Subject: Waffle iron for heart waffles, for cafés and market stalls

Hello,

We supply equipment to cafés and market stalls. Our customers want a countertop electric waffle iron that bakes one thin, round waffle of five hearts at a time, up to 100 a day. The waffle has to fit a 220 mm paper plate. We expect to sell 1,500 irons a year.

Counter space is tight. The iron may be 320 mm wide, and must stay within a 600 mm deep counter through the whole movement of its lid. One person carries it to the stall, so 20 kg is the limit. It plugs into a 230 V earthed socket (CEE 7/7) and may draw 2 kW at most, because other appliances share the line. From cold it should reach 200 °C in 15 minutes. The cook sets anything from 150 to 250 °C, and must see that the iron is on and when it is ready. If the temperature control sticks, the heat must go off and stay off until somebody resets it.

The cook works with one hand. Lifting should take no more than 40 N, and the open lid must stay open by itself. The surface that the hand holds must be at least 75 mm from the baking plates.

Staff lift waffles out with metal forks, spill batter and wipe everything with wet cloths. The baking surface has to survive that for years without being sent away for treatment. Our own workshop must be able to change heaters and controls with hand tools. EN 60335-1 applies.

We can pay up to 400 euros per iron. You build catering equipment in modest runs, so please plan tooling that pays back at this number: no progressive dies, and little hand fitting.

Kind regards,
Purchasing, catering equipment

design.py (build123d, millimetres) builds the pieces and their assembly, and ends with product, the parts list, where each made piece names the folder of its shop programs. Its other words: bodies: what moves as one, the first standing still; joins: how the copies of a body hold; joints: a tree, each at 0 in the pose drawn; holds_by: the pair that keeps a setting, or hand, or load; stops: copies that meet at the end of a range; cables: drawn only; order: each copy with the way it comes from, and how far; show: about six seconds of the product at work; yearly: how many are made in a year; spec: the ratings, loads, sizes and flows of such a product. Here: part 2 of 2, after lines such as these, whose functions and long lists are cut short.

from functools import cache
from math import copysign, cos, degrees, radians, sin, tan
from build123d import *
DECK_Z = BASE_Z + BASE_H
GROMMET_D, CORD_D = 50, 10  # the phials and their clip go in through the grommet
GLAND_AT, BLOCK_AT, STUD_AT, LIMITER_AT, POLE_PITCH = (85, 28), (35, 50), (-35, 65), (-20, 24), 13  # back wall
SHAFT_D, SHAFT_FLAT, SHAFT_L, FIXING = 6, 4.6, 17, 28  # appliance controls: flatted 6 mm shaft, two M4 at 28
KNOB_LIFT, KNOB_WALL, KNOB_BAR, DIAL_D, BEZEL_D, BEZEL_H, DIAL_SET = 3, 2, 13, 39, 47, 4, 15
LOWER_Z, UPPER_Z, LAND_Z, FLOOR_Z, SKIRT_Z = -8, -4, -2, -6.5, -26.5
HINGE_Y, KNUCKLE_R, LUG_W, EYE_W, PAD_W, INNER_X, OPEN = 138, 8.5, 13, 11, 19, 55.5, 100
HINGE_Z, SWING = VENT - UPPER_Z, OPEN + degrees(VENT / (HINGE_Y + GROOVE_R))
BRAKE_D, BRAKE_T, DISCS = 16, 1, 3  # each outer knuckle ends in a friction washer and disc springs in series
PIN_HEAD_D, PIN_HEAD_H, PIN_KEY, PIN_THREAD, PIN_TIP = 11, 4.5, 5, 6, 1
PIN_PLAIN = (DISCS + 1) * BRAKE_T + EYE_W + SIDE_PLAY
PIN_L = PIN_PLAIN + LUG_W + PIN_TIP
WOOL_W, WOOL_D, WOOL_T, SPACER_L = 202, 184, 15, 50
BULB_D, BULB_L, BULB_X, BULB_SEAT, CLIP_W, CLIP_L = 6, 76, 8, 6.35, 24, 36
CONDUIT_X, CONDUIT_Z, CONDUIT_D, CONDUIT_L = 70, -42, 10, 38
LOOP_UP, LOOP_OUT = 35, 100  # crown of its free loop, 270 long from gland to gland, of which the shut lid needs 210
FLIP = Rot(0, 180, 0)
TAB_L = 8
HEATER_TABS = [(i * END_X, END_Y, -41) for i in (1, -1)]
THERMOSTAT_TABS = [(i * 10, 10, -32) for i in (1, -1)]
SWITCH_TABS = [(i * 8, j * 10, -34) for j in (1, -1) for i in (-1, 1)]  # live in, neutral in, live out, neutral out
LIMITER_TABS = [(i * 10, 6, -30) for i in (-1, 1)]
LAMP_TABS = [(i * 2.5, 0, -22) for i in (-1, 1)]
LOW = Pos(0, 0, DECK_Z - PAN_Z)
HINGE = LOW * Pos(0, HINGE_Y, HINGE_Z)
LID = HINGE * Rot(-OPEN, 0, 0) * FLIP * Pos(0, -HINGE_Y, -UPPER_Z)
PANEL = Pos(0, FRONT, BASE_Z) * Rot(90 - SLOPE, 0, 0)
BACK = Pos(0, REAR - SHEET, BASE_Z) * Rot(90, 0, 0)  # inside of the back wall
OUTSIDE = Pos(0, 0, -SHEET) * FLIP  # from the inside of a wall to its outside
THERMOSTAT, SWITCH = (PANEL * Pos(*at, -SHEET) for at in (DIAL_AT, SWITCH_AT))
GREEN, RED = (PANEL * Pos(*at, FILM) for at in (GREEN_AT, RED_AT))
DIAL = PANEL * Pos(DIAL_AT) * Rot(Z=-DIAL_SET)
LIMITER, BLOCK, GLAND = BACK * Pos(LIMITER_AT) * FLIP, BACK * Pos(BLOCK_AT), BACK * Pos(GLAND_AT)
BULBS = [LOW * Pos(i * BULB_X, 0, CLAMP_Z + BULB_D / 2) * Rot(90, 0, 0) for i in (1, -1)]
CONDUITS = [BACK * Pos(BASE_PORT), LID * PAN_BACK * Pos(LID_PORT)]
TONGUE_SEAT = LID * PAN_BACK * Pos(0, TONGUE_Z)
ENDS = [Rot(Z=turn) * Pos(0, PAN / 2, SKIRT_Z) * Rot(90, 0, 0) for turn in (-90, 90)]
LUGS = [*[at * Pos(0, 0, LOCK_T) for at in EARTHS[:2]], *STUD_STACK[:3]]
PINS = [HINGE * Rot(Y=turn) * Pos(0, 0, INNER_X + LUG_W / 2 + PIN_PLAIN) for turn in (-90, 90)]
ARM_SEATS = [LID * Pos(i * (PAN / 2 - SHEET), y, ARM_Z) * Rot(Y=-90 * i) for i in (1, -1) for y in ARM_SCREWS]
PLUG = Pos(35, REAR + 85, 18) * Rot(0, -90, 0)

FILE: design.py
# ---- Wiring


def stop(place, at=(0, 0, 0), way=(0, 0, -1), body="base"):
    """A point of a cable, and the way it heads there."""
    return [body, (place * Pos(at)).position, (place * Pos(way)).position - place.position]


def tips(place, tabs, body="base"):
    return [stop(place * Pos(at), (0, 0, -TAB_L), body=body) for at in tabs]

def wire(colour, *stops, d=2.5):
    """From one terminal to another; it heads into the last."""
    *run, (body, at, way) = stops
    return {"d": d, "finish": colour, "through": [*run, [body, at, -way]]}


def riser(x, y, way=1):
    """Up through the grommet, or down."""
    return [stop(Pos(x, y, DECK_Z), (0, 0, z), (0, 0, way)) for z in (-8, 5)[::way]]


def conduit(x=0, y=0):
    """Out of the base, round the conduit's slack loop and into the lid."""
    return [*[stop(CONDUITS[0] * OUTSIDE, (x, y, z), (0, 0, 1)) for z in (-10, CONDUIT_L)], stop(CONDUITS[0] * OUTSIDE, (x, LOOP_UP, LOOP_OUT - y), (0, 1, 0)),
            *[stop(CONDUITS[1] * OUTSIDE, (-x, y, z), body="lid") for z in (CONDUIT_L, -10)]]


LIVE, NEUTRAL, EARTH = "brown glass braid", "blue glass braid", "green-yellow glass braid"  # nickel-plated copper for 350 C; 1.5 mm2, lamps 0.5
block_in, block_out = ([stop(BLOCK, (i * POLE_PITCH, 8 * j, 8), (0, j, 0)) for i in (1, 0, -1)] for j in (-1, 1))
live_in, neutral_in, live_out, neutral_out = tips(SWITCH, SWITCH_TABS)
thermostat, limiter, green, red = tips(THERMOSTAT, THERMOSTAT_TABS), tips(LIMITER, LIMITER_TABS), tips(GREEN, LAMP_TABS), tips(RED, LAMP_TABS)
lower, upper = tips(LOW, HEATER_TABS), tips(LID, HEATER_TABS, "lid")
earth = [stop(at, (0, 15, 1.5), (0, 0.6, 0.8), "lid" if k == 1 else "base") for k, at in enumerate(LUGS)]
cord_end = stop(GLAND, (0, 0, 14), (0, 0, 1))
CABLES = [
    {"d": CORD_D, "finish": "black rubber", "through": [stop(PLUG), stop(GLAND, (0, 0, -28), (0, 0, 1)), cord_end]},
    *[wire(f"{colour} rubber", cord_end, pole) for colour, pole in zip(("brown", "blue", "green-yellow"), block_in)],
    wire(LIVE, block_out[0], live_in), wire(NEUTRAL, block_out[1], neutral_in), wire(LIVE, live_out, limiter[0]), wire(LIVE, limiter[1], thermostat[1]),
    wire(LIVE, thermostat[0], *riser(12, 4), lower[0]), wire(NEUTRAL, neutral_out, *riser(-12, 4), lower[1]),
    wire(LIVE, lower[0], *riser(5, 12, -1), *conduit(-1.5, 1), upper[0]), wire(NEUTRAL, lower[1], *riser(-5, 12, -1), *conduit(1.5, 1), upper[1]),
    wire(LIVE, thermostat[1], green[0], d=1.5), wire(LIVE, thermostat[0], red[0], d=1.5),
    wire(NEUTRAL, neutral_out, red[1], d=1.5), wire(NEUTRAL, red[1], green[1], d=1.5),
    wire(EARTH, block_out[2], earth[2]), wire(EARTH, earth[3], *riser(16, -3), earth[0]), wire(EARTH, earth[4], *conduit(0, -1.7), earth[1]),
    *[wire("copper", stop(case, (0, -10, tabs[0][2])), *riser(x, -14), stop(bulb, (0, 0, BULB_L / 2), (0, 0, 1)), d=1)
      for case, tabs, x, bulb in zip((THERMOSTAT, LIMITER), (THERMOSTAT_TABS, LIMITER_TABS), (BULB_X, -BULB_X), BULBS)],
    {"d": CONDUIT_D, "finish": "stainless steel", "through": conduit()[1:4]},
]

# ---- Product

STAINLESS = ("stainless steel 304", "polished stainless steel")
MADE = {
    **dict.fromkeys(["Deck", "Left wall", "Right wall", "Cheek", "Control panel", "Heater housing", "Housing end", "Corner",
                     "Lid cover", "Left lid end", "Right lid end", "Left arm", "Right arm"], STAINLESS),
    "Bottom cover": ("galvanised steel DX51D", "zinc steel"),
    **dict.fromkeys(["Clamp plate", "Bulb clip", "Runner"], ("stainless steel 304", "stainless steel")),
    **dict.fromkeys(["Lower plate", "Upper plate"], ("cast iron", "#3c3e42 cast iron")),  # seasoned with baked-on food oil
    "Hinge pin": ("stainless steel 420", "polished stainless steel"), "Ferrule": ("stainless steel 303", "polished stainless steel"),
    **dict.fromkeys(["Dial knob", "Switch knob"], ("PBT-GF30", "black plastic")),
    "Bezel": ("ABS", "chrome"), "Grip": ("melamine", "#e8202a plastic"),
    "Overlay": ("PET", "#e8202a plastic"), "Foot": ("rubber NBR", "black rubber"),
}
THERMOSTAT_UNIT, SWITCH_UNIT = "capillary thermostat 50-300 C, 230 V 16 A", "two-pole rotary switch 0-1 with detent, 230 V 16 A"


def threaded(*threads):
    return {"threads": [dict(zip(("male", "d", "pitch", "from", "to"), thread)) for thread in threads]}


def unit(name, finish, material, *threads):
    return {"bought": name, "finish": finish, "material": material, **threaded(*threads)}


def copies(name, *numbers):
    return [f"{name}-{k}" for k in numbers]


def put(names, place=Location(), way=(0, 0, 1), travel=40):
    return {"put": names if isinstance(names, list) else [names], "from": stop(place, way=way)[2], "travel": travel}


def heater_stack(k, half):
    behind, posts = half * FLIP, range(4 * k - 3, 4 * k + 1)
    return [*[put(f"{name}-{k}", behind, travel=60) for name in ("Heater", "Toothed washer", "Earth lug", "Earth screw", "Clamp plate")],
            *[put(copies(name, *posts), behind) for name in ("Clamp screw", "Spacer")],
            put(f"Insulation-{k}", behind, travel=80), put(copies("Pad clip", *posts), behind, travel=60)]


def swing_in(name, bulb, slant=55):
    """A phial goes up through the grommet on its capillary, tip first, and swings into its channel."""
    tip = (bulb * Pos(0, -BULB_D / 2, -BULB_L / 2)).position
    return {**put(name, Rot(X=slant), (0, -1, 0), 95), "turn": {"at": tip, "axis": [1, 0, 0], "angle": slant}}


def screw_in(name, numbers, place=Location(), way=(0, 0, 1)):
    return [put(copies(f"{name} {kind}", *numbers), place, way) for kind in ("washer", "screw")]


def weld_ends(names, half):
    return [put(name, half * at * FLIP) for name, at in zip(names, ENDS)]


def discs(k):
    return copies("Disc spring", *range((k - 1) * DISCS + 1, k * DISCS + 1))


def fit_pin(k):
    stack = [put(name, PINS[k - 1] * FLIP) for name in (*discs(k), f"Friction washer-{k}")]
    return [{"group": f"pin {k}", "steps": [{"put": [f"Hinge pin-{k}"]}, *stack]}, put(f"@pin {k}", PINS[k - 1])]


def fit_conduit(k):
    return [put(f"Conduit end-{k}", CONDUITS[k - 1] * FLIP), put(f"Conduit nut-{k}", CONDUITS[k - 1])]


EXTRAS = {
    "Hinge pin": threaded((True, PIN_THREAD, 1, (0, 0, -PIN_PLAIN), (0, 0, -PIN_L))),
    "Upper plate": threaded(*[(False, PIN_THREAD, 1, (x - LUG_W / 2, HINGE_Y, UPPER_Z), (x + LUG_W / 2, HINGE_Y, UPPER_Z)) for x in (-INNER_X, INNER_X)]),
}
M4_FIXING = [(False, 4, 0.7, (0, y, 0), (0, y, -7)) for y in (-FIXING / 2, FIXING / 2)]
O, BELOW, FOUR, LID_FOUR = (0, 0, 0), FLIP, (1, 2, 3, 4), (5, 6, 7, 8)
WELD_NUTS = {"Left wall-1": copies("Weld nut", 1, 2), "Right wall-1": copies("Weld nut", 3, 4)}
HOUSING_ENDS, LID_ENDS = copies("Housing end", 1, 2), ["Left lid end-1", "Right lid end-1"]
product = {
    "name": "Commercial heart waffle iron",
    "yearly": 1500,
    "pieces": {
        **{name: {"folder": name.lower().replace(" ", "_"), "material": material, "finish": finish, **EXTRAS.get(name, {})} for name, (material, finish) in MADE.items()},
        **{name: {"bought": size, "finish": "stainless steel"} for name, size in {
            "Cover screw": "ISO7380 M5x8", "Foot washer": "ISO7089 M6", "Foot screw": "ISO7380 M6x25", "Foot nut": "ISO7040 M6",
            "Runner screw": "ISO7380 M6x16", "Runner nut": "ISO7040 M6",
            "Control screw": "ISO7380 M4x6", "Block screw": "ISO7045 M3x20", "Block nut": "ISO4032 M3",
            "Earth screw": "ISO7380 M5x8", "Earth stud": "ISO7380 M5x16", "Earth nut": "ISO4032 M5", "Clamp screw": "ISO7380 M5x8",
            "Spacer screw": "ISO7380 M5x10", "Seat screw": "ISO7380 M5x8", "Tongue screw": "ISO4017 M5x25", "Arm screw": "ISO10642 M4x16",
            "Arm nut": "ISO4032 M4", "Set screw": "ISO4026 M4x4", "Pin lock screw": "ISO4026 M4x6"}.items()},
        "Thermostat": unit(THERMOSTAT_UNIT, "white ceramic", "ceramic", *M4_FIXING),
        "Thermostat spindle": unit(THERMOSTAT_UNIT, "brass", "brass"),
        **dict.fromkeys(["Thermostat probe", "Limiter probe"], unit("sensing phial 6 x 76 on the capillary", "copper", "copper")),  # each comes with its unit
        "Switch": unit(SWITCH_UNIT, "black plastic", "PBT-GF30 V0", *M4_FIXING),
        "Switch spindle": unit(SWITCH_UNIT, "brass", "brass"),
        "Limiter": unit("capillary thermal cut-out 340 C, manual reset, 230 V 16 A", "white ceramic", "ceramic", (True, 10, 0.75, O, (0, 0, 10))),
        "Heater": {**unit("tubular heater 230 V 800 W, annealed sheath 8 mm", "dark grey steel", "stainless steel"), "grams": 170},
        **{f"{colour.title()} lamp": unit(f"neon pilot lamp 230 V, {colour}, 10 mm", f"{shade} plastic", "PC V0", (True, 10, 0.75, O, (0, 0, -22)))
           for colour, shade in (("green", "#0b6b4a"), ("red", "#a00f1c"))},
        "Panel nut": unit("panel nut M10 x 0.75, supplied with the lamps and the cut-out", "nickel", "brass", (False, 10, 0.75, O, (0, 0, 5))),
        "Terminal block": unit("ceramic terminal block, 3 ways, 230 V 16 A", "white ceramic", "ceramic"),

        "Plug": unit("earthed mains plug CEE 7/7, 16 A, on cord H07RN-F 3G1.5", "black plastic", "PVC"),  # the socket's 16 A breaker is the fuse
        "Gland": unit("cable gland M20 x 1.5 with strain relief", "black plastic", "PA6", (True, 20, 1.5, O, (0, 0, -9))),
        "Gland nut": unit("lock nut M20 x 1.5", "nickel", "brass", (False, 20, 1.5, O, (0, 0, 5))),
        "Conduit end": unit("gland M12 x 1.5 of a flexible steel conduit 10 mm with glass-fibre liner", "stainless steel", "stainless steel", (True, 12, 1.5, O, (0, 0, -7))),
        "Conduit nut": unit("lock nut M12 x 1.5", "nickel", "brass", (False, 12, 1.5, O, (0, 0, 3))),
        "Spacer": unit("hexagon spacer M5 x 50, male-female", "stainless steel", "stainless steel",
                       (True, 5, 0.8, O, (0, 0, -8)), (False, 5, 0.8, (0, 0, SPACER_L), (0, 0, SPACER_L - 10))),
        **dict.fromkeys(["Toothed washer", "Cover washer", "Spacer washer"],  # they lock the screws and carry the earth to the covers
                        unit("toothed lock washer DIN 6798 A 5.3", "stainless steel", "stainless steel")),
        "Arm washer": unit("toothed lock washer DIN 6798 A 4.3", "stainless steel", "stainless steel"),

        "Weld nut": unit("weld nut DIN 929 M5", "stainless steel", "stainless steel 304", (False, 5, 0.8, (0, 0, -0.7), (0, 0, 4))),
        "Disc spring": unit("disc spring DIN 2093 A 16, stainless 1.4568 for 350 C", "dark grey steel", "stainless spring steel"),
        "Friction washer": unit("dry graphite-bronze thrust washer 8.2 x 16 x 1", "bronze", "bronze"),
        "Knob clip": unit("barbed D spring clip for a knob on a flatted 6 mm shaft", "blackened steel", "spring steel"),
        "Insulation": {**unit("mineral wool mat, 15 mm, for 650 C, supplied die-cut", "white", "mineral wool"), "grams": 65},
        "Pad clip": unit("push-on retaining clip, 18 mm, for an 8 mm hexagon post", "stainless steel", "stainless spring steel"),
        "Earth lug": unit("ring terminal M5, uninsulated", "nickel", "copper"),
        "Grommet": unit(f"open grommet for a {GROMMET_D} mm hole", "black rubber", "silicone"),
    },
    "bodies": {
        "base": ["Deck-1"],
        "lid": ["Upper plate-1", "Lid cover-1", *LID_ENDS, "Heater-2", "Clamp plate-2", "Insulation-2", "Toothed washer-2", "Earth lug-2", "Earth screw-2",
                *[f"{name}-{k}" for name in ("Clamp screw", "Spacer", "Pad clip", "Spacer washer", "Spacer screw") for k in LID_FOUR],
                *[f"{name}-{k}" for name in ("Arm screw", "Arm washer", "Arm nut") for k in FOUR],
                *[f"{name}-{k}" for name in ("Hinge pin", "Pin lock screw", "Friction washer", "Ferrule", "Set screw") for k in (1, 2)], *discs(1), *discs(2),
                "Conduit end-2", "Conduit nut-2", "Weld nut-5", "Cover washer-5", "Tongue screw-1", "Left arm-1", "Right arm-1", "Grip-1"],
        "dial": ["Thermostat spindle-1", "Dial knob-1", "Knob clip-1", "Bezel-1"],
        "switch": ["Switch spindle-1", "Switch knob-1", "Knob clip-2"],
    },
    "joins": [
        *[[name, "Deck-1", "weld"] for name in ("Left wall-1", "Right wall-1", "Control panel-1")],  # spot welds; TIG down the rear corners
        *[[name, wall, "weld"] for wall, nuts in WELD_NUTS.items() for name in nuts],  # projection welds
        ["Cheek-1", "Left wall-1", "weld"], ["Cheek-2", "Right wall-1", "weld"],  # TIG, dressed flush
        *[[name, "Control panel-1", "weld"] for name in copies("Cheek", 1, 2)],  # TIG tacks
        ["Weld nut-5", "Lid cover-1", "weld"],  # projection weld
        *[[end, pan, "weld"] for pan, ends in (("Heater housing-1", HOUSING_ENDS), ("Lid cover-1", LID_ENDS)) for end in ends],  # TIG, tight all round
        *[[name, "Heater housing-1", "weld"] for name in copies("Corner", *FOUR)],  # TIG tacks
        ["Overlay-1", "Control panel-1", "glue"], ["Bezel-1", "Dial knob-1", "glue"],
        ["Knob clip-1", "Thermostat spindle-1", "clamp"], ["Knob clip-2", "Switch spindle-1", "clamp"],
        ["Knob clip-1", "Dial knob-1", "clamp"], ["Knob clip-2", "Switch knob-1", "clamp"],  # pressed in, and held by their barbs
        ["Bulb clip-1", "Thermostat probe-1", "clamp"], ["Bulb clip-1", "Limiter probe-1", "clamp"],
        *[[f"Pad clip-{k}", f"Spacer-{k}", "clamp"] for k in FOUR + LID_FOUR],
        ["Grommet-1", "Deck-1", "snap"],  # it grips both sheets round the deck's one opening; the housing's bead of silicone sealant is left out
    ],
    "joints": [
        # The lid is used shut, or open on its stop 18 degrees past centre. The two brakes' 2.4 N m hold it over the top third of its swing;
        # lower down they only slow it, and the hand carries it
        {"name": "lid", "type": "hinge", "on": "base", "moves": "lid", "at": HINGE.position, "axis": [1, 0, 0], "range": [0, SWING],
         "holds_by": ["Friction washer-2", "Lower plate-1"]},
        {"name": "dial", "type": "hinge", "on": "base", "moves": "dial", "at": DIAL.position, "axis": stop(PANEL)[2], "range": [-DIAL_SET, 270 - DIAL_SET],
         "holds_by": ["Thermostat-1", "Thermostat spindle-1"]},
        {"name": "switch", "type": "hinge", "on": "base", "moves": "switch", "at": SWITCH.position, "axis": stop(PANEL)[2], "range": [0, 90],
         "holds_by": ["Switch-1", "Switch spindle-1"]},
    ],
    "stops": [{"joint": "lid", "at": angle, "between": ["Upper plate-1", "Lower plate-1"]} for angle in (0, SWING)],  # heels on shoulders; groove on rim
    "cables": CABLES,
    "order": [
        # Each terminal is wired before the piece that covers it goes on
        *[{"group": side, "steps": [{"put": [wall]}, put(nuts)]} for side, (wall, nuts) in zip(("left", "right"), WELD_NUTS.items())],
        {"put": ["Deck-1"]}, put("@left", way=(-1, 0, 0)), put("@right", way=(1, 0, 0)),
        put(copies("Cheek", 1, 2), way=(0, -1, 0), travel=60), put("Control panel-1", way=(0, -1, 0), travel=60),
        put(["Switch-1", "Switch spindle-1"], PANEL * FLIP), put(copies("Control screw", 3, 4), PANEL),
        {"put": ["Overlay-1"], "path": [stop(PANEL, way=(0, 0, 6))[2], [0, -40, 0]]},  # the switch's shaft and screw heads let it lie one way only
        put(["Green lamp-1", "Red lamp-1"], PANEL), put(copies("Panel nut", 1, 2), PANEL * FLIP), *fit_conduit(1),
        put("Terminal block-1", BACK), put(copies("Block screw", 1, 2), BACK * FLIP), put(copies("Block nut", 1, 2), BACK),
        put(["Gland-1", "Earth stud-1"], BACK * FLIP), put(["Gland nut-1", "Toothed washer-3"], BACK),
        *[put(name, BACK) for name in ("Earth nut-1", *copies("Earth lug", 3, 4, 5), "Toothed washer-4", "Earth nut-2")],
        {"group": "housing", "steps": [{"put": ["Heater housing-1"]}, *weld_ends(HOUSING_ENDS, LOW), put(copies("Corner", *FOUR))]}, put("@housing"), put("Grommet-1"),
        {"group": "lower", "steps": [{"put": ["Lower plate-1"]}, *heater_stack(1, LOW)]}, put("@lower", travel=80), *screw_in("Spacer", FOUR, BELOW),
        put(["Thermostat-1", "Thermostat spindle-1"], PANEL * FLIP), put(copies("Control screw", 1, 2), PANEL), swing_in("Thermostat probe-1", BULBS[0]),
        put("Limiter-1", BACK), put("Panel nut-3", BACK * FLIP), swing_in("Limiter probe-1", BULBS[1]),
        *[put(name, BELOW, travel=80) for name in ("Bulb clip-1", "Seat screw-1")],
        {"group": "handle", "steps": [{"put": ["Left arm-1"]}, *[put(name, way=(1, 0, 0), travel=160) for name in ("Ferrule-1", "Grip-1", "Ferrule-2", "Right arm-1")],
                                      put(copies("Set screw", 1, 2), LID * FLIP)]},
        {"group": "cover", "steps": [{"put": ["Lid cover-1"]}, put("Weld nut-5", TONGUE_SEAT), *weld_ends(LID_ENDS, LID), put("@handle", LID * FLIP),
                                     *[put(f"Arm {kind}-{k}", seat, (0, 0, way)) for k, seat in zip(FOUR, ARM_SEATS)
                                       for kind, way in (("screw", -1), ("washer", 1), ("nut", 1))], *fit_conduit(2)]},
        {"group": "lid", "steps": [{"put": ["Upper plate-1"]}, *heater_stack(2, LID), put("@cover", LID * FLIP, travel=80),
                                   *[put(name, TONGUE_SEAT * OUTSIDE) for name in ("Cover washer-5", "Tongue screw-1")], *screw_in("Spacer", LID_FOUR, LID * FLIP)]},
        put("@lid", way=(0, 1, 0.3), travel=80), *fit_pin(1), *fit_pin(2),
        put(copies("Pin lock screw", 1, 2), LID * FLIP),  # the pins are tightened to 7 N m, then these to 1.5
        {"group": "bottom", "steps": [{"put": ["Bottom cover-1"]}, *[put(copies(name, 1, 2), BELOW) for name in ("Runner", "Runner screw")],
                                      put(copies("Runner nut", 1, 2)), *[put(copies(name, *FOUR), BELOW) for name in ("Foot", "Foot washer", "Foot screw")],
                                      put(copies("Foot nut", *FOUR))]},
        put("Plug-1"), put("@bottom", BELOW), *screw_in("Cover", FOUR, BELOW),
        {"group": "dial", "steps": [{"put": ["Dial knob-1"]}, put("Knob clip-1", PANEL * FLIP), put("Bezel-1", PANEL)]}, put("@dial", PANEL),
        {"group": "switch", "steps": [{"put": ["Switch knob-1"]}, put("Knob clip-2", PANEL * FLIP)]}, put("@switch", PANEL),
    ],
    "show": [{"move": {"switch": 90}, "seconds": 0.6}, {"light": True, "seconds": 0.4}, {"move": {"dial": 165}, "seconds": 1},
             {"move": {"lid": SWING}, "seconds": 1.6}, {"light": True, "seconds": 0.8}, {"move": {"lid": 0}, "seconds": 1.6}],
    "spec": {"volts": 230, "watts": 1600, "grams": 17500, "hot": {"Heater-1": 400, "Heater-2": 400}},
}
